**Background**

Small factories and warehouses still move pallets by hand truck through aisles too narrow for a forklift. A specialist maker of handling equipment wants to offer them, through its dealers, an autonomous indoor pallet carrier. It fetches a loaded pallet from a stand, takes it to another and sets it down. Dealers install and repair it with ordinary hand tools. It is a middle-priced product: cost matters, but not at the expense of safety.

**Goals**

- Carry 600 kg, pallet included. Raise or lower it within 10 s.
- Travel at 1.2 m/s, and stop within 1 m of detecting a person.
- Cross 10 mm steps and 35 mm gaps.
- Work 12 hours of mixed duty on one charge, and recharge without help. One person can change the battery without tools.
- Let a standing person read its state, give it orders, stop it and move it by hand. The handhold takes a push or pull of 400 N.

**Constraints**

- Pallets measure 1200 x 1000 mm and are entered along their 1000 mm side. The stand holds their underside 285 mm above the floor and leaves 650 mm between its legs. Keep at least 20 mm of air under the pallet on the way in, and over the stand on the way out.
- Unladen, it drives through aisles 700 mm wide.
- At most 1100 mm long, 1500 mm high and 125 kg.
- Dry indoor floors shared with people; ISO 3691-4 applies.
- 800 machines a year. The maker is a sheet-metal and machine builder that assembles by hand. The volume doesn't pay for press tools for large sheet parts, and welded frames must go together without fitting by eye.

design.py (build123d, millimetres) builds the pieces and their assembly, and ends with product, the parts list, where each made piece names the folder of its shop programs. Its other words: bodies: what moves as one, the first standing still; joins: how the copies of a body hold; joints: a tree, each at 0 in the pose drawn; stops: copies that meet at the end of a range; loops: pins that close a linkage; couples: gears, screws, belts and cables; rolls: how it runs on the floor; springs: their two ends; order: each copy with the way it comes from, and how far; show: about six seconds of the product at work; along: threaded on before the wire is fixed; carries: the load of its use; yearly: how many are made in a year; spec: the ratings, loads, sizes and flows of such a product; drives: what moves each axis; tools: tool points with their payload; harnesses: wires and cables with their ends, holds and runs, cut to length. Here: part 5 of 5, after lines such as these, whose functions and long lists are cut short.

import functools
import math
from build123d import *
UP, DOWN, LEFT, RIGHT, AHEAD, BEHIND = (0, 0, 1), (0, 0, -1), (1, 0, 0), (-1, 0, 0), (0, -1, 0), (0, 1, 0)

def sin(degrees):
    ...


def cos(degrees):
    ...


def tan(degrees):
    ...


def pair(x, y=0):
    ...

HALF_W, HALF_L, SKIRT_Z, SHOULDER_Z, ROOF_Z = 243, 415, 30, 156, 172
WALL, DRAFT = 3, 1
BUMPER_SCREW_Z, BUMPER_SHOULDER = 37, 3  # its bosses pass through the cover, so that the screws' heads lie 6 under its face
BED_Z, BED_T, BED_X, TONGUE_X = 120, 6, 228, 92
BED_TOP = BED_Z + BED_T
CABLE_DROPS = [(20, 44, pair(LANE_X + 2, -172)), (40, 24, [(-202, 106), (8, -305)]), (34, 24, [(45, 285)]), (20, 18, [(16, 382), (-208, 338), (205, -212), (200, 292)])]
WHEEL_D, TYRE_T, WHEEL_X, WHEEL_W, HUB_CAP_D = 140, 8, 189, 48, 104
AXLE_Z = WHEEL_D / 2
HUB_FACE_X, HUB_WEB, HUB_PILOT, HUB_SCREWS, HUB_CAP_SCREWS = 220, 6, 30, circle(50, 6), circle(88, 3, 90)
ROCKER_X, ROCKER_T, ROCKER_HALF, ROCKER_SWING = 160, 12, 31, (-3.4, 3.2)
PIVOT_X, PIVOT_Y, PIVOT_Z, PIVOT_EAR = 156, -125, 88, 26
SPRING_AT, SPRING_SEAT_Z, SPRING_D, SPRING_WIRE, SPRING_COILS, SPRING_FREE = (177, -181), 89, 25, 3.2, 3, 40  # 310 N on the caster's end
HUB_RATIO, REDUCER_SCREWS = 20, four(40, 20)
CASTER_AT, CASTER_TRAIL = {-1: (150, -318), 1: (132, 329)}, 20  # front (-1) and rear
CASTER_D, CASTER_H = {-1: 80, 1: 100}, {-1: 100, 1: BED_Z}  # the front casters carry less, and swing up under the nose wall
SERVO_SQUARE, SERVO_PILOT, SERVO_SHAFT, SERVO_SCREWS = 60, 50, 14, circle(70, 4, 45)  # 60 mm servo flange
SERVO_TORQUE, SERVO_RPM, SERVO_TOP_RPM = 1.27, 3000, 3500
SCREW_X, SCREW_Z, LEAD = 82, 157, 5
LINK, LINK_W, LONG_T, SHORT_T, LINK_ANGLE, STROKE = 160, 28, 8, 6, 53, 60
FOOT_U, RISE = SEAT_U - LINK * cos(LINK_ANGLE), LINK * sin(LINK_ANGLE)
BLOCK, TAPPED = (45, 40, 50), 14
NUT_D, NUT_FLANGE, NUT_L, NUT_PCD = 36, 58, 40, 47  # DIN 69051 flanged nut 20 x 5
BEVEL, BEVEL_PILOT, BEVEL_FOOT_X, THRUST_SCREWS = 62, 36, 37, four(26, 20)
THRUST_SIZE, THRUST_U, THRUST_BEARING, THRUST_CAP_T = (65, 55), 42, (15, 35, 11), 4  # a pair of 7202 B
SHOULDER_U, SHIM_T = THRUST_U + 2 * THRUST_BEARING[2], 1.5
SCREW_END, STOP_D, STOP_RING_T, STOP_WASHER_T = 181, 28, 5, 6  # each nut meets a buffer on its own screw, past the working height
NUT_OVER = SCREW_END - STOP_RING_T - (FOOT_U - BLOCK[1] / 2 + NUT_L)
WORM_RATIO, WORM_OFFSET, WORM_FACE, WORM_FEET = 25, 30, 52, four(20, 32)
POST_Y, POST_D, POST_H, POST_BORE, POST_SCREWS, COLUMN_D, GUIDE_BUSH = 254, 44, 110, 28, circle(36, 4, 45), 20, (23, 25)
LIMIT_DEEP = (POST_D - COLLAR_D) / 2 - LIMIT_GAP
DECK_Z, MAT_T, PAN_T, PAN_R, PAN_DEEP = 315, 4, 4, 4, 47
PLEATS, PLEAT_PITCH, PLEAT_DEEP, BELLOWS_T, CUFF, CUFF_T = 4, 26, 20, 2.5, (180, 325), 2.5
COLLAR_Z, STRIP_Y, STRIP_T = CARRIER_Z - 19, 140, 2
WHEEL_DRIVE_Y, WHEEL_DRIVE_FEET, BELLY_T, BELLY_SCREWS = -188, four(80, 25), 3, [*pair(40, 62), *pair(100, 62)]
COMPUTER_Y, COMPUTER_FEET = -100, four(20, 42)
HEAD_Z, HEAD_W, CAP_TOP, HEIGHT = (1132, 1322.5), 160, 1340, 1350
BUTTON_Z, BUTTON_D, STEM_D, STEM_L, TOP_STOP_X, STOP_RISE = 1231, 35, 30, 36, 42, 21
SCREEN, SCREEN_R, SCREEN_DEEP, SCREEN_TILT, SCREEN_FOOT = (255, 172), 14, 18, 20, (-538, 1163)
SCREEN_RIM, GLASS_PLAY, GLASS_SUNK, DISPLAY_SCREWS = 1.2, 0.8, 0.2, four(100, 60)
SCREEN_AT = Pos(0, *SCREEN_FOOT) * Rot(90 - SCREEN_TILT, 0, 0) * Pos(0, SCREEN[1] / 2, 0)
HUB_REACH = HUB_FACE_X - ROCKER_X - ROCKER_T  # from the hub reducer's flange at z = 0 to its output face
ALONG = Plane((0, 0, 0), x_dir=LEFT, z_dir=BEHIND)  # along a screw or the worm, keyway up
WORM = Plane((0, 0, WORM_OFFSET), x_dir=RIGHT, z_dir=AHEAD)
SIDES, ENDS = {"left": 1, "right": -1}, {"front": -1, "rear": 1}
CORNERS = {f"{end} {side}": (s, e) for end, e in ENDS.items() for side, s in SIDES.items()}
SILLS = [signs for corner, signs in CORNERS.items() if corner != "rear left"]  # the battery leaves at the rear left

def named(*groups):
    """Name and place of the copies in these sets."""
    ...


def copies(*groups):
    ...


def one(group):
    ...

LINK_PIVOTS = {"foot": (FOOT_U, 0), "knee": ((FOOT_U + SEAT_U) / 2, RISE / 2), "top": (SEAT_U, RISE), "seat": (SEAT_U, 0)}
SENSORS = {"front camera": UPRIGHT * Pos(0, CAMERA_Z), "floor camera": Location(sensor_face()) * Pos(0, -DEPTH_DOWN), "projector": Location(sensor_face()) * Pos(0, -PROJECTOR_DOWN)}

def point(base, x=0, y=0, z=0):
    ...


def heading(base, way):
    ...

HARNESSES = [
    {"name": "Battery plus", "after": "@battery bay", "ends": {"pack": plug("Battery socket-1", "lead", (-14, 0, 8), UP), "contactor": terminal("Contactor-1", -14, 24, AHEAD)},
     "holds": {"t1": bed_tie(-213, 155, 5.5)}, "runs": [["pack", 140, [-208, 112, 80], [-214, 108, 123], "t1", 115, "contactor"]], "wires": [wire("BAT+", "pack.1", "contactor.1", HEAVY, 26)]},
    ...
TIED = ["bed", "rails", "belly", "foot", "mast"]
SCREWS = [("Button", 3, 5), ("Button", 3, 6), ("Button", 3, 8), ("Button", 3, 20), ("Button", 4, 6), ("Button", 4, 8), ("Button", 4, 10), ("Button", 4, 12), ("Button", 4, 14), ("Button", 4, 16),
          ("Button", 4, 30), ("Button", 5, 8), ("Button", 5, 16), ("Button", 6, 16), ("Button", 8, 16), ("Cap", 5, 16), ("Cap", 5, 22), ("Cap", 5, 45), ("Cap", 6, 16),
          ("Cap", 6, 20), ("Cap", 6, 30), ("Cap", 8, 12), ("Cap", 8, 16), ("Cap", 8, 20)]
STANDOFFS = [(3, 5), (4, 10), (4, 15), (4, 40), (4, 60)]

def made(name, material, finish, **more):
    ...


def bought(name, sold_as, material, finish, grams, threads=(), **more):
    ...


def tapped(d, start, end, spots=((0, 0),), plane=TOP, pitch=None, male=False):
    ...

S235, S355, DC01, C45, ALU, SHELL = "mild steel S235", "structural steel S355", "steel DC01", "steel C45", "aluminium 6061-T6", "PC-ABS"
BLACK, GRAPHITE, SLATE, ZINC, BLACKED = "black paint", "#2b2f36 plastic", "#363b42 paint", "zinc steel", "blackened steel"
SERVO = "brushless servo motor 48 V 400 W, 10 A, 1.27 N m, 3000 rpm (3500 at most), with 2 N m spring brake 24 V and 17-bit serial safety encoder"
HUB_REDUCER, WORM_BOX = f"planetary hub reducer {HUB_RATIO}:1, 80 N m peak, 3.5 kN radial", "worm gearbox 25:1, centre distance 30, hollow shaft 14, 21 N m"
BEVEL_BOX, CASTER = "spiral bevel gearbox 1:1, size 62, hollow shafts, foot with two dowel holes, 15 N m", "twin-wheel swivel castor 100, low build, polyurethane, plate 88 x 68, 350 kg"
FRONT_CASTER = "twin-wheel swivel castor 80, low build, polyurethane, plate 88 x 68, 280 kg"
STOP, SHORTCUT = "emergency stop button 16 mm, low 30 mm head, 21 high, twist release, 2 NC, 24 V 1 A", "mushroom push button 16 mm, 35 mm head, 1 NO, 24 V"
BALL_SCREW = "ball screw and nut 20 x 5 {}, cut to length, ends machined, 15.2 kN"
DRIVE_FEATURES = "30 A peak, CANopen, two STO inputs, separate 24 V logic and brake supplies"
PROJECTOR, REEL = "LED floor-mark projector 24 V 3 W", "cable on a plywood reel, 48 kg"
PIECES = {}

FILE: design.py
for entry in (
    made("Bed", S355, BLACK),
    *[made(name, S235, BLACK) for name in ("Lidar shelf", "Tray guide", "Door bar")],
    *[made(name, S355, BLACK) for name in ("Rail", "Keel", "Bulkhead", "Cross member", "Corner rail", "Nose wall", "Tail wall", "Skirt stay", "Sill", "Pivot lug", "Deck carrier", "Carrier rib")],
    *[made(name, S355, ZINC) for name in ("Rocker arm", "Rocker boss", "Rocker pad", "Spring seat", "Stop washer", "Thrust cap", "Long link", "Short link", "Stop bracket", "Screen plate")],
    *[made(name, DC01, ZINC) for name in ("Battery tray", "Sensor bracket")],
    made("Level shim", "stainless steel 304", "stainless steel"),
    made("Coupling disc", "phosphor bronze", "bronze"),
    made("Rocker spring", "spring steel", "blackened spring steel"),
    *[made(name, S355, SLATE) for name in ("Deck pan", "Deck doubler", "Notch cheek", "Upper guard", "Lower guard")],
    made("Clamp strip", DC01, BLACK),
    *[made(name, C45, BLACKED) for name in ("Nut block", "Bottom seat", "Top seat", "Coupling hub")],
    *[made(name, "alloy steel 42CrMo4", "bright steel") for name in ("Rocker pin", "Long pin", "Short pin", "Guide column")],
    made("Track", "wear steel 450 HB", BLACKED),
    *[made(name, ALU, "aluminium") for name in ("Thrust housing", "Guide post")],
    made("Wheel hub", ALU, "black anodised aluminium"),
    made("Handlebar", S235, BLACKED),
    made("Button stem", ALU, "black anodised aluminium", threads=tapped(20, -2, -9, pitch=1, male=True) + tapped(16, STEM_L, STEM_L - 14, pitch=1)),
    made("Belly plate", "aluminium 5052-H32", "aluminium"),
    made("Hub cap", "aluminium 5052-H32", "#555a62 paint"),
    made("Tyre", "TPU", "#24262a rubber"),
    *[made(name, SHELL, GRAPHITE) for name in ("Nose cover", "Tail cover", "Left cover", "Right cover", "Battery door", "Stop cup")],
    *[made(name, SHELL, "#1b1d21 plastic") for name in ("Sensor cover", "Head front", "Head back", "Screen shell")],
    made("Wheel housing", SHELL, "black plastic"),
    made("Band", "PC", "#08090b plastic"),
    made("Lamp lens", "PC", "#5fe0ff plastic"),
    made("Centre lens", "PC", "#4aa8ff plastic"),
    made("Light cap", "PC", "#c4cad0 plastic"),
    made("Bumper", "rubber EPDM", "#2a2e38 rubber"),
    *[made(name, "rubber EPDM", "black rubber") for name in ("Bellows", "Grip", "Bar sleeve")],
    made("Deck mat", "rubber NBR", "black rubber"),
    made("Mast foot", "aluminium A356", "#1b1d21 paint"),
    made("Mast", "aluminium 6063-T6", "#1b1d21 paint"),
    *[made(f"{name} board", "FR4", "green") for name in ("Power", "Motion", "Lamp", "Centre", "Head")],
    bought("Servo stator", SERVO, "steel", "black paint", 950),
    bought("Servo brake", SERVO, "steel", "grey steel", 420),
    bought("Servo encoder", SERVO, "PA6", "red plastic", 70),
    bought("Servo rotor", SERVO, "steel", "bright steel", 400),
    bought("Hub reducer", HUB_REDUCER, "steel", "grey steel", 620, tapped(6, 0, 10, REDUCER_SCREWS)),
    bought("Hub sun", HUB_REDUCER, "steel", "bright steel", 70),
    bought("Hub carrier", HUB_REDUCER, "steel", "bright steel", 760, tapped(6, HUB_REACH, HUB_REACH - 13, HUB_SCREWS)),
    bought("Worm gearbox", WORM_BOX, "aluminium", "#4a6f9a paint", 800, tapped(5, -WORM_FACE, 12 - WORM_FACE, SERVO_SCREWS, WORM) + tapped(6, BED_TOP - SCREW_Z, BED_TOP - SCREW_Z + 13, WORM_FEET)),
    bought("Worm", WORM_BOX, "steel", "bright steel", 140),
    bought("Worm wheel", WORM_BOX, "bronze", "bronze", 320),
    bought("Bevel gearbox", BEVEL_BOX, "aluminium", "#4a6f9a paint", 605, [t for e in (1, -1) for t in tapped(5, e * BEVEL / 2, e * (BEVEL / 2 - 10.5), THRUST_SCREWS, ALONG)]),
    bought("Bevel pinion", BEVEL_BOX, "steel", "bright steel", 65),
    bought("Bevel wheel", BEVEL_BOX, "steel", "bright steel", 130),
    *[bought(f"Ball screw {hand}", BALL_SCREW.format(hand), "bearing steel", "bright steel", 345,  # the locknut's thread runs 2 under the bearings
             tapped(20, SHOULDER_U + SHIM_T, SCREW_END, pitch=LEAD, male=True) + tapped(15, 33.5, THRUST_U + 2, pitch=1, male=True) + tapped(8, SCREW_END, SCREW_END - TAPPED))
      for hand in ("RH", "LH")],
    *[bought(f"Ball nut {hand}", BALL_SCREW.format(hand), "bearing steel", "grey steel", 338, tapped(20, -10, NUT_L, pitch=LEAD)) for hand in ("RH", "LH")],
    bought("Screw locknut", "bearing locknut M15 x 1, 19 across flats", "steel", BLACKED, 9, tapped(15, 0, 8, pitch=1)),
    *[bought(f"Thrust bearing {name}", "angular contact ball bearing 7202 B, 15 x 35 x 11, 40 degrees", "bearing steel", "bright steel", grams) for name, grams in (("inner", 15), ("outer", 30))],
    {"Clinch nut": {"bought": "CLINCH M4"}, "Tapping screw": {"bought": "TAPPING 2.9x9.5"}},
    bought("Track roller", "track roller bearing LR5001, 12 x 30 x 12, sealed", "bearing steel", "bright steel", 40),
    bought("Shoulder screw", "shoulder screw 5 x 10 (+0.25), M4", "steel", BLACKED, 4, tapped(4, -10, -18, male=True)),
    bought("Bumper screw", f"low-head shoulder screw 5 x {BUMPER_SHOULDER}, M4", "steel", BLACKED, 2.5, tapped(4, -BUMPER_SHOULDER, -BUMPER_SHOULDER - 5, male=True)),
    bought("Stop ring", "polyurethane buffer ring 20 x 28 x 5, 95 Shore A", "rubber", "#c8a43a rubber", 2),
    bought("Pivot shim", "shim ring 20 x 28 x 1, steel, DIN 988", "steel", "bright steel", 2.4),
    bought("Long link bush", "lined collar bush ISO 3547, 12/14/20, 9 long", "bronze and PTFE on steel", "bronze", 4),
    bought("Short link bush", "lined collar bush ISO 3547, 12/14/20, 7 long", "bronze and PTFE on steel", "bronze", 3.4),
    bought("Rocker bush", "lined collar bush ISO 3547, 20/23/30, 11.5 long", "bronze and PTFE on steel", "bronze", 12),
    bought("Guide bush", "wrapped composite bush 20 x 23 x 25", "bronze and PTFE on steel", "bronze", 19),
    bought("Shim ring", "shim ring 15 x 21 x 1.5, steel, DIN 988", "steel", "bright steel", 2),
    bought("Spring pin", "slotted spring pin ISO 8752 8 x 16, heavy duty, 42.76 kN", "spring steel", "blackened spring steel", 3.6),  # 8.5 across before it is driven in
    bought("Spring pin 5x16", "slotted spring pin ISO 8752 5 x 16, heavy duty, 17.54 kN", "spring steel", "blackened spring steel", 1.5),  # 5.4 across before it is driven in
    bought("Weld nut", "hexagon weld nut DIN 929 M8", "steel", BLACK, 6, tapped(8, -0.9, 6.5)),
    bought("Grommet", "rubber grommet for a 20 mm hole, 20 x 15, 3 mm panel", "rubber", "black rubber", 2, flexible=True),
    *[bought(f"Edging {w}x{long}", f"rubber grommet strip for 6 mm plate, cut for a hole {w} x {long}", "rubber", "black rubber", 2) for w, long, _ in CABLE_DROPS],
    bought("Bellows sleeve", "spacer sleeve 4.3 x 7 x 2", "brass", "brass", 0.4),
    bought("Link spacer", "spacer sleeve 12.2 x 18 x 30", "steel", ZINC, 32),
    bought("Circlip 12", "shaft circlip DIN 471 12 x 1, groove 11.5 x 1.1", "spring steel", "blackened spring steel", 0.5, flexible=True),
    bought("Circlip 20", "shaft circlip DIN 471 20 x 1.2, groove 19 x 1.3", "spring steel", "blackened spring steel", 1.3, flexible=True),
    bought("Key 5x16", "feather key DIN 6885 A, 5 x 5, 16 long", C45, "bright steel", 2.9),
    bought("Key 4x20", "feather key DIN 6885 A, 4 x 4, 20 long", C45, "bright steel", 2.4),
    bought("Rocker buffer", "polyurethane stop buffer 20 x 10, 95 Shore A, stud M6", "rubber", "#c8a43a rubber", 9, tapped(6, 0, -6, male=True)),
    bought("Nose buffer", "polyurethane stop buffer 30 x 25, 95 Shore A, stud M8", "rubber", "#c8a43a rubber", 35, tapped(8, 0, -10, male=True)),
    bought("Spring guide", "spring locator 18 x 8, stud M4", "PA6", "white plastic", 3, tapped(4, 0, -6, male=True)),
    bought("Rest pad", "polyurethane stop buffer 20 x 30, stud M6", "rubber", "#c8a43a rubber", 18, tapped(6, 0, -8, male=True)),
    bought("Caster plate", CASTER, "steel", ZINC, 420),
    bought("Caster fork", CASTER, "steel", ZINC, 430),
    bought("Caster wheels", CASTER, "polyurethane", "#24262a rubber", 450),
    bought("Front caster plate", FRONT_CASTER, "steel", ZINC, 420),
    bought("Front caster fork", FRONT_CASTER, "steel", ZINC, 390),
    bought("Front caster wheels", FRONT_CASTER, "polyurethane", "#24262a rubber", 300),
    bought("Battery", "lithium-ion battery pack 48 V 30 Ah in an aluminium case, with management board, protection, thermistor and a fuse holder for each outlet", "aluminium", "#3c5a78 paint", 9800),
    bought("Battery socket", "blind-mate battery socket 60 V 80 A, 6 power and 6 signal poles, with leads and CAN terminator", "PBT", "black plastic", 40),
    bought("Main fuse", "maxi blade fuse 58 V 30 A, ISO 8820-3", "PA6", "#2e8b4a plastic", 6),
    bought("Auxiliary fuse", "mini blade fuse 58 V 4 A, ISO 8820-3", "PA6", "#e08ab0 plastic", 0.6),
    bought("Precharge fuse", "mini blade fuse 58 V 2 A, ISO 8820-3", "PA6", "grey plastic", 0.6),
    bought("Return bus", "bus bar block 60 V 100 A with two M5 studs", "PA6", "black plastic", 45),
    bought("Contactor", "DC contactor 60 V 80 A with mirror contact, coil 24 V 3 W with suppressor, M5 studs", "PBT", "grey plastic", 130),
    bought("Safety controller", "configurable safety controller 24 V 4 W, PL d, with two-axis speed monitor, test-pulsed, 8k2 edge, OSSD and 24 V inputs, and timed safe outputs", "PC", "yellow plastic", 160),
    bought("Brake resistor", "wirewound braking resistor 3.3 ohm 100 W in an aluminium case, with leads", "aluminium", "gold anodised aluminium", 115),
    bought("Wheel drive", f"dual servo drive 48 V, 2 x 10 A, {DRIVE_FEATURES}, brake chopper, two SS1 inputs, safe A/B speed outputs, brake release input", "aluminium", "black anodised aluminium", 700,
           tapped(4, 0, 9, WHEEL_DRIVE_FEET)),
    bought("Lift drive", f"servo drive 48 V 10 A, {DRIVE_FEATURES}, precharge input with fuse holder, loop-through of the limit signals", "aluminium", "black anodised aluminium", 240),
    bought("Computer", "fanless navigation computer 48 V (9 to 60) 18 W with Wi-Fi, two Ethernet ports and terminated CAN", "aluminium", "grey aluminium", 520, tapped(4, 0, 9, COMPUTER_FEET)),
    bought("Antenna", "self-adhesive antenna 2.4 and 5 GHz, 40 x 10, U.FL", "PET", "black plastic", 1),
    bought("Speaker", "boxed speaker 4 ohm 5 W", "ABS", "black plastic", 55),
    bought("Dock contacts", "two-pole charging contact block 60 V 20 A, plated copper, M5 studs", "copper", "copper", 110),
    bought("Main switch", "latching push switch 16 mm, 60 V 1 A", "stainless steel", "stainless steel", 18, tapped(16, 0, -10, pitch=1, male=True)),
    bought("Charge socket", "two-pole charging socket 16 mm, 60 V 15 A", "zinc", "nickel", 20, tapped(16, 0, -10, pitch=1, male=True)),
    bought("Stop switch", STOP, "PA6", "grey plastic", 10, tapped(16, 0, -10, pitch=1, male=True)),
    bought("Stop mushroom", STOP, "PA6", "#b0182c plastic", 6),
    bought("Shortcut switch", SHORTCUT, "PA6", "black plastic", 9, tapped(16, 0, -10, pitch=1, male=True)),
    bought("Shortcut knob", SHORTCUT, "PA6", "#2f74d0 plastic", 9),
    bought("Panel nut", "panel nut M16 x 1", "brass", "nickel", 3, tapped(16, 0, 3, pitch=1)),
    bought("Stem nut", "panel nut M20 x 1", "brass", "nickel", 8, tapped(20, 0, 5, pitch=1)),
    bought("Assist switch", "clamp-on handlebar switch for a 22 mm bar, two push buttons (assist: 1 NO; brake release: changeover), 24 V 2 A, with lead", "PA6", "black plastic", 55),
    bought("Ribbon switch", "pressure-sensing ribbon switch 7 x 2 on 0.4 acrylic tape, 24 V, with an 8k2 end resistor", "PVC", "yellow plastic", 14, flexible=True),
    bought("Limit switch", "inductive proximity switch M8 x 1, flush, 1.5 mm range, 24 V, PNP, with lock nut", "brass", "nickel", 9, tapped(8, 0, LIMIT_DEEP, pitch=1, male=True)),
    bought("Lidar", "2D safety lidar scanner 25 m, 24 V 2.5 W, two field outputs (OSSD), four field sets on two input pairs, Ethernet lead", "PC", "#0b0c0e plastic", 130),
    bought("Depth camera", "RGB-D camera module, USB 5 V 2 W", "aluminium", "#0b0c0e plastic", 45, tapped(3, 0, 7, pair(22))),
    bought("Top camera", "wide-angle navigation camera in an M16 barrel, USB 5 V 1 W", "aluminium", "#0b0c0e plastic", 14, tapped(16, 0, -10, pitch=1, male=True)),
    bought("Projector", PROJECTOR, "aluminium", "black anodised aluminium", 20, tapped(3, 0, 7, pair(14))),
    bought("Projector lens", PROJECTOR, "glass", "#ff2a55 plastic", 1),
    bought("Touchscreen", "10.1 inch touchscreen 1280 x 800 with cover glass and controller, USB-C 5 V 5 W", "glass", "#0a0c1e plastic", 380, tapped(4, WALL - SCREEN_DEEP, -7.5, DISPLAY_SCREWS)),
    bought("Tie mount", "self-adhesive cable tie mount 13 x 13", "PA6", "white plastic", 0.4),
    bought("Tie saddle", "screw-down cable tie saddle 17 x 10, for M3", "PA6", "black plastic", 0.5),
    bought("Thumb screw", "knurled thumb screw M4 x 20, low, head 16 x 3.5", "steel", BLACKED, 7, tapped(4, 0, -20, male=True)),
    *[bought(f"Standoff M{d}x{long}", f"male-female hexagon standoff M{d} x {long} + 6, brass", "brass", "brass", round(0.09 * d * long, 1),
             tapped(d, 0, -6, male=True) + tapped(d, long, max(long - 10, 0.8))) for d, long in STANDOFFS],
    {f"{kind} screw M{d}x{long}": {"bought": f"{'ISO4762' if kind == 'Cap' else 'ISO7380'} M{d}x{long}", "finish": BLACKED} for kind, d, long in SCREWS},
    bought("Pallet", "plastic pallet 1200 x 1000 x 150", "HDPE", "#1f55d0 plastic", 18000, prop=True),
    bought("Reel", REEL, "plywood", "beech", 2500, prop=True),
    bought("Reel cable", REEL, "PVC", "#17191c plastic", 45500, prop=True),
):
    PIECES.update(entry)

# Bodies and joints. The load rides with the deck, the floating pins are counted with one of their links, and the bought buttons have no joints
BODIES = {"frame": copies("bed"), "deck": copies("deck carrier", "carrier ribs", "weld nuts", "deck pan", "doublers", "cheeks", "deck mat", "deck screws", "upper guards", "front column", "rear column", "column screws",
                                                 "collar sleeves", "collar strips", "collar screws", "pallet", "reels 0", "reels 1", *[f"{c} top {part}" for c in CORNERS for part in ("seat", "pin", "clips")])}
LOW_ANGLE, HIGH_ANGLE = math.degrees(math.asin((RISE - STROKE) / LINK)), math.degrees(math.acos(cos(LINK_ANGLE) - NUT_OVER / LINK))
NUT_TRAVEL, LINK_SWING, DECK_OVER = LINK * (cos(LOW_ANGLE) - cos(LINK_ANGLE)), [LOW_ANGLE - LINK_ANGLE, HIGH_ANGLE - LINK_ANGLE], LINK * sin(HIGH_ANGLE) - RISE
JOINTS = [{"name": "lift", "type": "slide", "on": "frame", "moves": "deck", "at": [0, POST_Y, BED_TOP + POST_H], "axis": UP, "range": [-STROKE, DECK_OVER]}]
COUPLES, LOOPS = [], []
ENDSTOPS = [{"joint": "lift", "at": DECK_OVER, "between": ["Ball nut RH-1", "Stop ring-1"]}, {"joint": "lift", "at": -STROKE, "between": ["Top seat-1", "Rest pad-1"]}]
SPRINGS = [{"copy": "Bellows-1", "from": ["frame", [0, 0, ROOF_Z + CUFF_T]], "to": ["deck", [0, 0, COLLAR_Z]]}]  # a limp boot whose pleats close


def joint(name, parent, where, axis, groups, kind="hinge", **more):
    BODIES[name] = copies(*groups)
    JOINTS.append({"name": name, "type": kind, "on": parent, "moves": name, "at": where, "axis": axis, **more})


def geared(follows, drive, ratio, first, second):
    COUPLES.append({"follows": follows, "drive": drive, "ratio": ratio, "between": [one(first), one(second)], "unit": True})


for side, s in SIDES.items():
    parts = ("arm", "boss", "pad", "spring seat", "spring guide", "rocker bushes", "reducer", "reducer screws", "motor", "motor screws")
    joint(f"{side} rocker", "frame", [s * PIVOT_X, PIVOT_Y, PIVOT_Z], LEFT, [*[f"{side} {p}" for p in parts], f"front {side} caster", f"front {side} caster screws"],
          range=ROCKER_SWING, holds_by="load")
    coil = [s * SPRING_AT[0], SPRING_AT[1]]
    SPRINGS.append({"copy": one(f"{side} spring"), "from": ["frame", [*coil, BED_Z]], "to": [f"{side} rocker", [*coil, SPRING_SEAT_Z]]})
    joint(f"{side} wheel", f"{side} rocker", [s * (WHEEL_X + WHEEL_W / 2), 0, AXLE_Z], LEFT, [f"{side} {p}" for p in ("carrier", "hub", "tyre", "wheel screws", "hub cap", "hub cap screws")])
    joint(f"{side} rotor", f"{side} rocker", [s * ROCKER_X, 0, AXLE_Z], LEFT, [f"{side} rotor", f"{side} motor key", f"{side} sun"])
    geared(f"{side} rotor", f"{side} wheel", HUB_RATIO, f"{side} sun", f"{side} carrier")
    for angle, part, pad_name in zip(ROCKER_SWING, ("spring seat", "arm"), copies(f"{side} buffers")):
        ENDSTOPS.append({"joint": f"{side} rocker", "at": angle, "between": [one(f"{side} {part}"), pad_name]})
    for end, e in ENDS.items():  # a right-hand and a left-hand screw, keyed into one hollow shaft
        parts = [f"{end} {side} {p}" for p in ("screw", "screw key", "locknut", "shim", "thrust inner 0", "thrust inner 1", "stop ring", "stop washer", "stop screw")]
        joint(f"{end} {side} screw", "frame", [s * SCREW_X, e * THRUST_U, SCREW_Z], BEHIND, parts + [f"{side} bevel wheel"] * (e < 0))
        geared(f"{end} {side} screw", f"{end} {side} nut", 360 / LEAD, f"{end} {side} screw", f"{end} {side} nut")
joint("cross shaft", "frame", [0, 0, SCREW_Z], LEFT, ["worm wheel", *[f"{side} {p}" for side in SIDES for p in ("inner hub", "inner key", "disc", "outer hub", "outer key", "pinion")]])
joint("lift rotor", "frame", [0, WORM_FACE, SCREW_Z + WORM_OFFSET], BEHIND, ["lift rotor", "lift motor key", "worm"])
geared("cross shaft", "front left screw", 1, "left pinion", "left bevel wheel")
geared("lift rotor", "cross shaft", WORM_RATIO, "worm", "worm wheel")
for corner, (s, e) in CORNERS.items():
    pins = {name: [s * SCREW_X, e * u, SCREW_Z + z] for name, (u, z) in LINK_PIVOTS.items()}
    joint(f"{corner} swivel", "frame" if e > 0 else f"{corner.split()[1]} rocker", [s * CASTER_AT[e][0], CASTER_AT[e][1], CASTER_H[e] - 18], UP, [f"{corner} fork"])
    joint(f"{corner} caster", f"{corner} swivel", [s * CASTER_AT[e][0], CASTER_AT[e][1] + CASTER_TRAIL, CASTER_D[e] / 2], LEFT, [f"{corner} caster wheels"])
    joint(f"{corner} nut", "frame", pins["foot"], [0, e, 0], [f"{corner} {p}" for p in ("nut", "block", "nut screws", "rollers", "foot clips")], "slide", range=[-NUT_TRAVEL, NUT_OVER])
    joint(f"{corner} long links", f"{corner} nut", pins["foot"], [e, 0, 0],
          [f"{corner} {p}" for p in ("long link 1", "long link -1", "long bushes 1", "long bushes -1", "knee pin", "knee clips")], range=LINK_SWING)
    joint(f"{corner} short links", "frame", pins["seat"], [-e, 0, 0], [f"{corner} {p}" for p in ("short link 1", "short link -1", "short bushes 1", "short bushes -1", "spacer")], range=LINK_SWING)
    LOOPS += [{"between": [f"{corner} long links", other], "at": pins[pin], "axis": LEFT} for other, pin in ((f"{corner} short links", "knee"), ("deck", "top"))]


def joined(how, first, *groups):
    return [[copy, one(first), how] for copy in copies(*groups)]


STAYS = [f"stays {s} {e}" for s, e in CORNERS.values()]
JOINS = [
    *joined("weld", "bed", "rails", "keels", "bulkhead", "front wall", "rear wall", "cross member", "tray guides", "door bar", "lugs"),  # MAG fillet welds
    *joined("weld", "cross member", "keels", "lugs"),
    *[[one(f"corner rail {s} {e}"), end, "weld"] for s, e in CORNERS.values() for end in (one("front wall" if e < 0 else "rear wall"), copies(f"stays {s} {e}")[1])],
    *joined("weld", "bulkhead", "keels"),
    *joined("weld", "bed", *STAYS),
    *[join for s, e in SILLS for join in joined("weld", f"sill {s} {e}", f"stays {s} {e}")],
    *[join for sheet in ("front wall", "rear wall", "tray", "sensor bracket") for join in joined("press", sheet, f"{sheet} nuts")],
    *joined("weld", "deck carrier", "carrier ribs", "weld nuts"),
    *joined("weld", "deck pan", "upper guards", "doublers", "cheeks"),
    *joined("glue", "deck pan", "deck mat"),
    *joined("glue", "screen shell", "screen plate", "antennas"),  # acrylic tape
    *joined("press", "handlebar", "grips", "bar sleeve"),
    *joined("clamp", "handlebar", "assist switch"),
    *joined("snap", "mast", "grommet"),
    *joined("rests", "deck mat", "pallet"),
    *[[f"Reel-{k}", "Pallet-1" if k < 7 else f"Reel-{k - 6}", "rests"] for k in range(1, 13)],
    *joined("press", "bed", "spring pins", "bevel pins"),
    *joined("press", "battery", "pack fuses"), ["Precharge fuse-1", "Lift drive-1", "press"],  # their blades stick in the holders' spring contacts
    *[join for group in TIED for join in joined("glue", group, f"{group} ties")],
]
for side, end in zip(SIDES, ENDS):
    JOINS += joined("weld", f"{side} arm", f"{side} boss", f"{side} pad", f"{side} spring seat") + joined("press", f"{side} boss", f"{side} rocker bushes") + joined("overmould", f"{side} hub", f"{side} tyre")
    JOINS += joined("weld", f"{end} wall", f"{end} shelf") + joined("press", f"{end} post", f"{end} guide bush")
    JOINS += joined("glue", f"{end} cover", f"{end} band", f"{end} lenses", f"{end} ribbon")  # acrylic tape
for corner in CORNERS:
    JOINS += [join for size in ("long", "short") for k in (1, -1) for join in joined("press", f"{corner} {size} link {k}", f"{corner} {size} bushes {k}")]


# Order of assembly
def put(way, travel, *groups):
    names = [g for g in groups if g.startswith("@")] + copies(*groups)
    return [{"put": names, "from": way, "travel": travel} if way else {"put": names}]


def axial(travel, *groups, sign=1):
    """Screws, nuts, clips and bushes go in along their own axes."""
    steps = []
    for group in groups:
        ways = {}
        for name, spot in named(group).items():
            ways.setdefault(tuple(round(sign * v, 6) + 0 for v in Plane(spot).z_dir), []).append(name)
        steps += [{"put": names, "from": way, "travel": travel} for way, names in ways.items()]
    return steps


def inside(travel, then, group):
    """Fasteners in a close place: a short way along their axes, then out by the side."""
    return [{"put": [name], "path": [point(Plane((0, 0, 0), z_dir=Plane(spot).z_dir), z=travel), then(spot) if callable(then) else then]} for name, spot in named(group).items()]


def bench(name, steps, way=None, travel=0, path=None):
    """A sub-assembly, built aside and then put in."""
    return [{"group": name, "steps": steps}, *([{"put": [f"@{name}"], "path": path}] if path else put(way, travel, f"@{name}"))]


def ties(*groups):
    return axial(4, *[f"{group} ties" for group in groups])


def rocker_steps(side, s):
    out, inward = [s, 0, 0], [-s, 0, 0]
    motor = put(None, 0, f"{side} motor", f"{side} rotor") + put(AHEAD, 10, f"{side} motor key")
    rocker = (put(None, 0, f"{side} arm") + put(out, 40, f"{side} boss") + put(AHEAD, 80, f"{side} pad") + put(UP, 20, f"{side} spring seat") + axial(15, f"{side} rocker bushes", sign=-1)
              + put(out, 20, f"{side} reducer", f"{side} sun", f"{side} carrier") + axial(25, f"{side} reducer screws") + bench(f"{side} servo", motor, inward, 40)
              + axial(20, f"{side} motor screws") + put(DOWN, 60, f"front {side} caster", f"front {side} fork", f"front {side} caster wheels")
              + axial(18, f"front {side} caster screws", f"{side} spring guide", f"{side} spring"))
    return (bench(f"{side} rocker", rocker, DOWN, 130) + put(DOWN, 40, f"{side} pivot shims") + put(out, 130, f"{side} rocker pin") + axial(6, f"{side} rocker clips")
            + put(DOWN, 110, f"rear {side} caster", f"rear {side} fork", f"rear {side} caster wheels") + axial(18, f"rear {side} caster screws")
            + put(out, 90, f"{side} wheel housing") + axial(10, f"{side} wheel housing screws")
            + bench(f"{side} wheel", put(None, 0, f"{side} hub") + put(out, 60, f"{side} tyre"), out, 60)  # the tyre is moulded on, not pushed on
            + axial(20, f"{side} wheel screws", f"{side} hub cap", f"{side} hub cap screws"))


def screw_steps(corner, e):
    out, inward = [0, e, 0], [0, -e, 0]
    screw_unit = (put(None, 0, f"{corner} screw", f"{corner} nut") + put(out, 100, f"{corner} block")
                  + axial(25, *[f"{corner} {p}" for p in ("nut screws", "stop ring", "stop washer", "stop screw")]) + put(inward, 70, f"{corner} thrust cap", f"{corner} shim")
                  + [step for k in (1, 0) for step in put(inward, 70, f"{corner} thrust inner {k}", f"{corner} thrust outer {k}")] + axial(45, f"{corner} locknut")
                  + put(inward, 70, f"{corner} housing") + put(UP, 10, f"{corner} screw key"))
    return (bench(f"{corner} screw unit", screw_unit, out, 40) + put(UP, 60, f"{corner} level shim") + axial(47, f"{corner} housing screws")
            + link_steps(corner, "long", 1, [e, 0, 0]) + link_steps(corner, "long", -1, [-e, 0, 0]) + axial(17, f"{corner} rollers") + axial(5, f"{corner} foot clips"))


def link_steps(corner, size, k, way):
    bushed = put(None, 0, f"{corner} {size} link {k}") + axial(12, f"{corner} {size} bushes {k}", sign=-1)
    return bench(f"{corner} {size} link {'A' if k > 0 else 'B'}", bushed, way, 26)


def seat_steps(corner, s, e):
    seat = (put(None, 0, f"{corner} seat") + link_steps(corner, "short", 1, [e, 0, 0]) + link_steps(corner, "short", -1, [-e, 0, 0])
            + put([s, 0, 0], 55, f"{corner} seat pin") + axial(5, f"{corner} seat clips"))
    return bench(f"{corner} seat", seat, UP, 60)


def hub_steps(name):
    frame = named(f"{name} hub")[one(f"{name} hub")]
    return bench(f"{name} coupling", put(None, 0, f"{name} hub") + put(heading(frame, AHEAD), 20, f"{name} key"), heading(frame, UP), 25)


def jack_steps(side):
    """One bevel gearbox with its two screws, blocks and long links."""
    jack = put(None, 0, f"{side} bevel", f"{side} pinion", f"{side} bevel wheel") + hub_steps(f"{side} outer")
    return bench(f"{side} jack", jack + [step for end, e in ENDS.items() for step in screw_steps(f"{end} {side}", e)], UP, 100)


def board_steps(name):
    return axial(8, f"{name} standoffs") + axial(14, name) + axial(8, f"{name} screws")


WORM_DRIVE = (put(None, 0, "worm gearbox", "worm", "worm wheel") + bench("lift servo", put(None, 0, "lift motor", "lift rotor") + put(DOWN, 10, "lift motor key"), BEHIND, 40)
              + axial(20, "lift motor screws") + [step for side in SIDES for step in hub_steps(f"{side} inner") + axial(10, f"{side} disc")])
ORDER = (put(None, 0, "bed") + put(UP, 20, "rails", "door bar") + put(DOWN, 20, "keels", "tray guides", "lugs") + put(DOWN, 60, "bulkhead", "cross member") + put(AHEAD, 60, "front wall")
         + put(BEHIND, 60, "rear wall") + put(UP, 20, "front shelf", "rear shelf") + put(DOWN, 20, *STAYS) + put(DOWN, 25, *[f"sill {s} {e}" for s, e in SILLS])
         + put(DOWN, 25, *[f"corner rail {s} {e}" for s, e in CORNERS.values()])
         + axial(5, "front wall nuts", "rear wall nuts") + put(UP, 30, "tracks", "edgings") + axial(25, "track screws") + ties("bed", "rails") + axial(10, "saddles", "saddle screws")
         + put(UP, 20, "front lidar", "rear lidar") + axial(50, "front lidar screws", "rear lidar screws"))
ORDER += [step for corner, (s, e) in CORNERS.items() for step in seat_steps(corner, s, e)] + axial(20, "seat screws") + put(DOWN, 20, "spring pins")
ORDER += jack_steps("left") + jack_steps("right") + axial(20, "bevel screws") + put(DOWN, 20, "bevel pins") + bench("worm drive", WORM_DRIVE, UP, 80) + axial(20, "worm screws") + axial(10, "rest pads")
for corner, (s, e) in CORNERS.items():
    ORDER += put(UP, 30, f"{corner} spacer") + put([s, 0, 0], 75, f"{corner} knee pin") + axial(5, f"{corner} knee clips")
for end in ENDS:
    guide = put(None, 0, f"{end} post") + put(UP, 30, f"{end} guide bush") + put(DOWN, 190, f"{end} column") + (axial(12, "limit switches") if end == "rear" else [])
    ORDER += bench(f"{end} guide", guide, UP, 60)
ORDER += axial(20, "post screws") + put(UP, 60, "bed units", "computer") + axial(14, "bed unit screws", "precharge fuse", "computer screws", "hung units", "hung unit screws") + axial(8, "cover standoffs")
ORDER += axial(8, "power board standoffs") + put(UP, 45, "power board") + axial(8, "power board screws") + board_steps("motion board") + axial(12, "left buffers", "right buffers", "upper spring guides")
ORDER += axial(30, "dock contacts", "main switch", "charge socket") + axial(8, "contact screws") + axial(20, "tail nuts") + axial(8, "bumper standoffs")
for side, s in SIDES.items():
    stop = put(None, 0, f"{side} stop bracket") + axial(10, f"{side} stop cup") + axial(35, f"{side} stop") + axial(28, f"{side} stop nut")
    ORDER += bench(f"{side} stop button", stop, path=[[0, 0, -10], [-s * 18, 0, 0], [0, 0, -90]]) + axial(10, f"{side} stop screws") + rocker_steps(side, s)
ORDER += [step for end in ENDS for k in (1, 0, -1) for step in board_steps(f"{end} lamp {k}")]
ORDER += bench("battery bay", put(None, 0, "tray") + axial(20, "tray nuts", "battery socket", "socket screws"), DOWN, 100) + axial(10, "tray screws")
ORDER += bench("wheel drive", put(None, 0, "belly") + put(UP, 50, "wheel drive") + axial(12, "wheel drive screws") + ties("belly"), DOWN, 60) + axial(10, "belly screws")
ORDER += bench("mast", put(None, 0, "foot") + put(UP, 30, "mast") + axial(32, "mast screws") + axial(8, "sensor standoffs", "grommet") + ties("foot", "mast") + put(LEFT, 320, "handlebar")
               + axial(50, "handlebar screws") + axial(170, "assist switch", "bar sleeve", "grips") + axial(12, "button stems") + inside(10, [0, 0, 110], "stem nuts") + axial(25, "shortcut 1", "shortcut -1"), UP, 40)
ORDER += axial(22, "foot screws")
ORDER += bench("sensors", put(None, 0, "sensor bracket") + axial(10, "sensor bracket nuts", *SENSORS, "sensor screws", "brow standoffs"), AHEAD, 60) + axial(10, "sensor bracket screws")
ORDER += bench("light cap", put(None, 0, "light cap") + axial(35, "head stop", "top camera", "head stop nut", "top camera nut") + axial(15, "head board", "head board screws"), UP, 45)
ORDER += put(AHEAD, 45, "head front") + bench("screen", put(None, 0, "screen shell") + put(heading(SCREEN_AT, UP), 90, "screen plate"), AHEAD, 30) + axial(85, "screen screws")
ORDER += inside(5, [60 * v for v in heading(SCREEN_AT, UP)], "antennas") + axial(45, "touchscreen") + axial(12, "touchscreen screws") + put(BEHIND, 45, "head back") + axial(12, "head back screws")
for end, e in ENDS.items():
    cover = put(None, 0, f"{end} cover") + axial(10, f"{end} lenses") + put([0, e, 0], 110, f"{end} band", f"{end} ribbon")
    ORDER += bench(f"{end} cover", cover, path=[[0, 0, 42], [0, e * 150, 0]])
ORDER += axial(70, "chin standoff") + put(AHEAD, 80, "sensor cover") + axial(12, "sensor cover screws")
ORDER += [step for side, s in SIDES.items() for step in put([s, 0, 0], 130, f"{side} cover")]
ORDER += [step for end, e in ENDS.items() for step in put([0, e, 0], 180, f"{end} bumper") + axial(15, f"{end} bumper screws")]
for corner, (s, e) in CORNERS.items():
    ORDER += put(UP, 40, f"{corner} top seat") + put([s, 0, 0], 75, f"{corner} top pin") + axial(5, f"{corner} top clips")
ORDER += bench("carrier", put(None, 0, "deck carrier") + put(DOWN, 40, "carrier ribs", "weld nuts"), UP, 60) + axial(20, "column screws")
ORDER += put(UP, 150, "bellows") + axial(4, "collar sleeves", "cuff sleeves") + axial(12, "collar strips", "collar screws") + put(LEFT, 260, "front cuff strip", "rear cuff strip")
ORDER += put(LEFT, 100, "left guard") + put(RIGHT, 100, "right guard") + axial(20, "cover screws")
ORDER += bench("deck", put(None, 0, "deck pan") + put(DOWN, 60, "cheeks", "doublers") + put(DOWN, 60, "upper guards") + put(UP, 10, "deck mat"), UP, 90) + axial(20, "deck screws")
ORDER += put(LEFT, 420, "battery") + axial(30, "pack fuses", "door", "door screws") + put(UP, 40, "pallet") + put(UP, 30, "reels 0") + put(UP, 30, "reels 1")

# A wheel needs 14 N m to speed up the loaded robot, and 982 degrees a second for 1.2 m/s.
# A 10 mm step is taken rolling, at 0.2 m/s or more: from rest, with 600 kg in the pallet's middle, both rear casters at once would need 84 N m, and the tyres would slip.
# After a halt at a step the computer backs off 0.2 m and takes a run.
WHEEL_TORQUE = int(SERVO_TORQUE * HUB_RATIO * 0.94)
WHEEL_RATING = {"rated": WHEEL_TORQUE, "peak": 3 * WHEEL_TORQUE, "speed": 6 * SERVO_TOP_RPM / HUB_RATIO, "brake": True}
# The lift needs 6.1 kN. It is weakest at the bottom; worm, bevels and screws pass 0.65, 0.95 and 0.9, and the worm gearbox bears 1.5 times its rating.
LIFT_FORCE = round(SERVO_TORQUE * WORM_RATIO * 0.65 * 0.95 * 0.9 * 2000 * math.pi / LEAD * tan(LOW_ANGLE), -3)
LIFT_RATING = {"rated": LIFT_FORCE, "peak": 1.5 * LIFT_FORCE, "speed": int(SERVO_RPM / 60 / WORM_RATIO * LEAD * STROKE / NUT_TRAVEL), "brake": True}  # mean speed over the stroke

product = {
    "name": "Autonomous 600 kg pallet carrier with lifting deck and mast",
    "yearly": 800,
    "pieces": PIECES,
    "bodies": BODIES,
    "joins": JOINS,
    "joints": JOINTS,
    "stops": ENDSTOPS,
    "loops": LOOPS,
    "couples": COUPLES,
    "springs": SPRINGS,
    "rolls": {"along": AHEAD, "wheels": [*[[f"{side} wheel", one(f"{side} tyre")] for side in SIDES], *[[f"{c} caster", one(f"{c} caster wheels")] for c in CORNERS]]},
    "drives": [*[{"joint": f"{side} wheel", "by": [one(f"{side} motor"), one(f"{side} rotor")], **WHEEL_RATING} for side in SIDES],
               {"joint": "lift", "by": [one("lift motor"), one("lift rotor")], **LIFT_RATING}],
    "tools": [{"on": "Deck pan-1", "at": [0, 0, DECK_Z], "payload_kg": 600}],
    "carries": [{"on": ["Deck mat-1"], "newtons": 5890}],
    "harnesses": HARNESSES,
    "order": ORDER,
    "show": [{"move": {"roll": 600}, "seconds": 1.6}, {"move": {"lift": -STROKE}, "seconds": 1.3}, {"light": True, "seconds": 0.3}, {"move": {"lift": 0}, "seconds": 1.3},
             {"move": {"roll": 0}, "seconds": 1.6}],
    "spec": {"size": [500, 960, HEIGHT], "grams": 112000, "volts": 48, "run_hours": 12, "loads": [{"on": "Handlebar-1", "newtons": 400, "way": BEHIND}]},
}
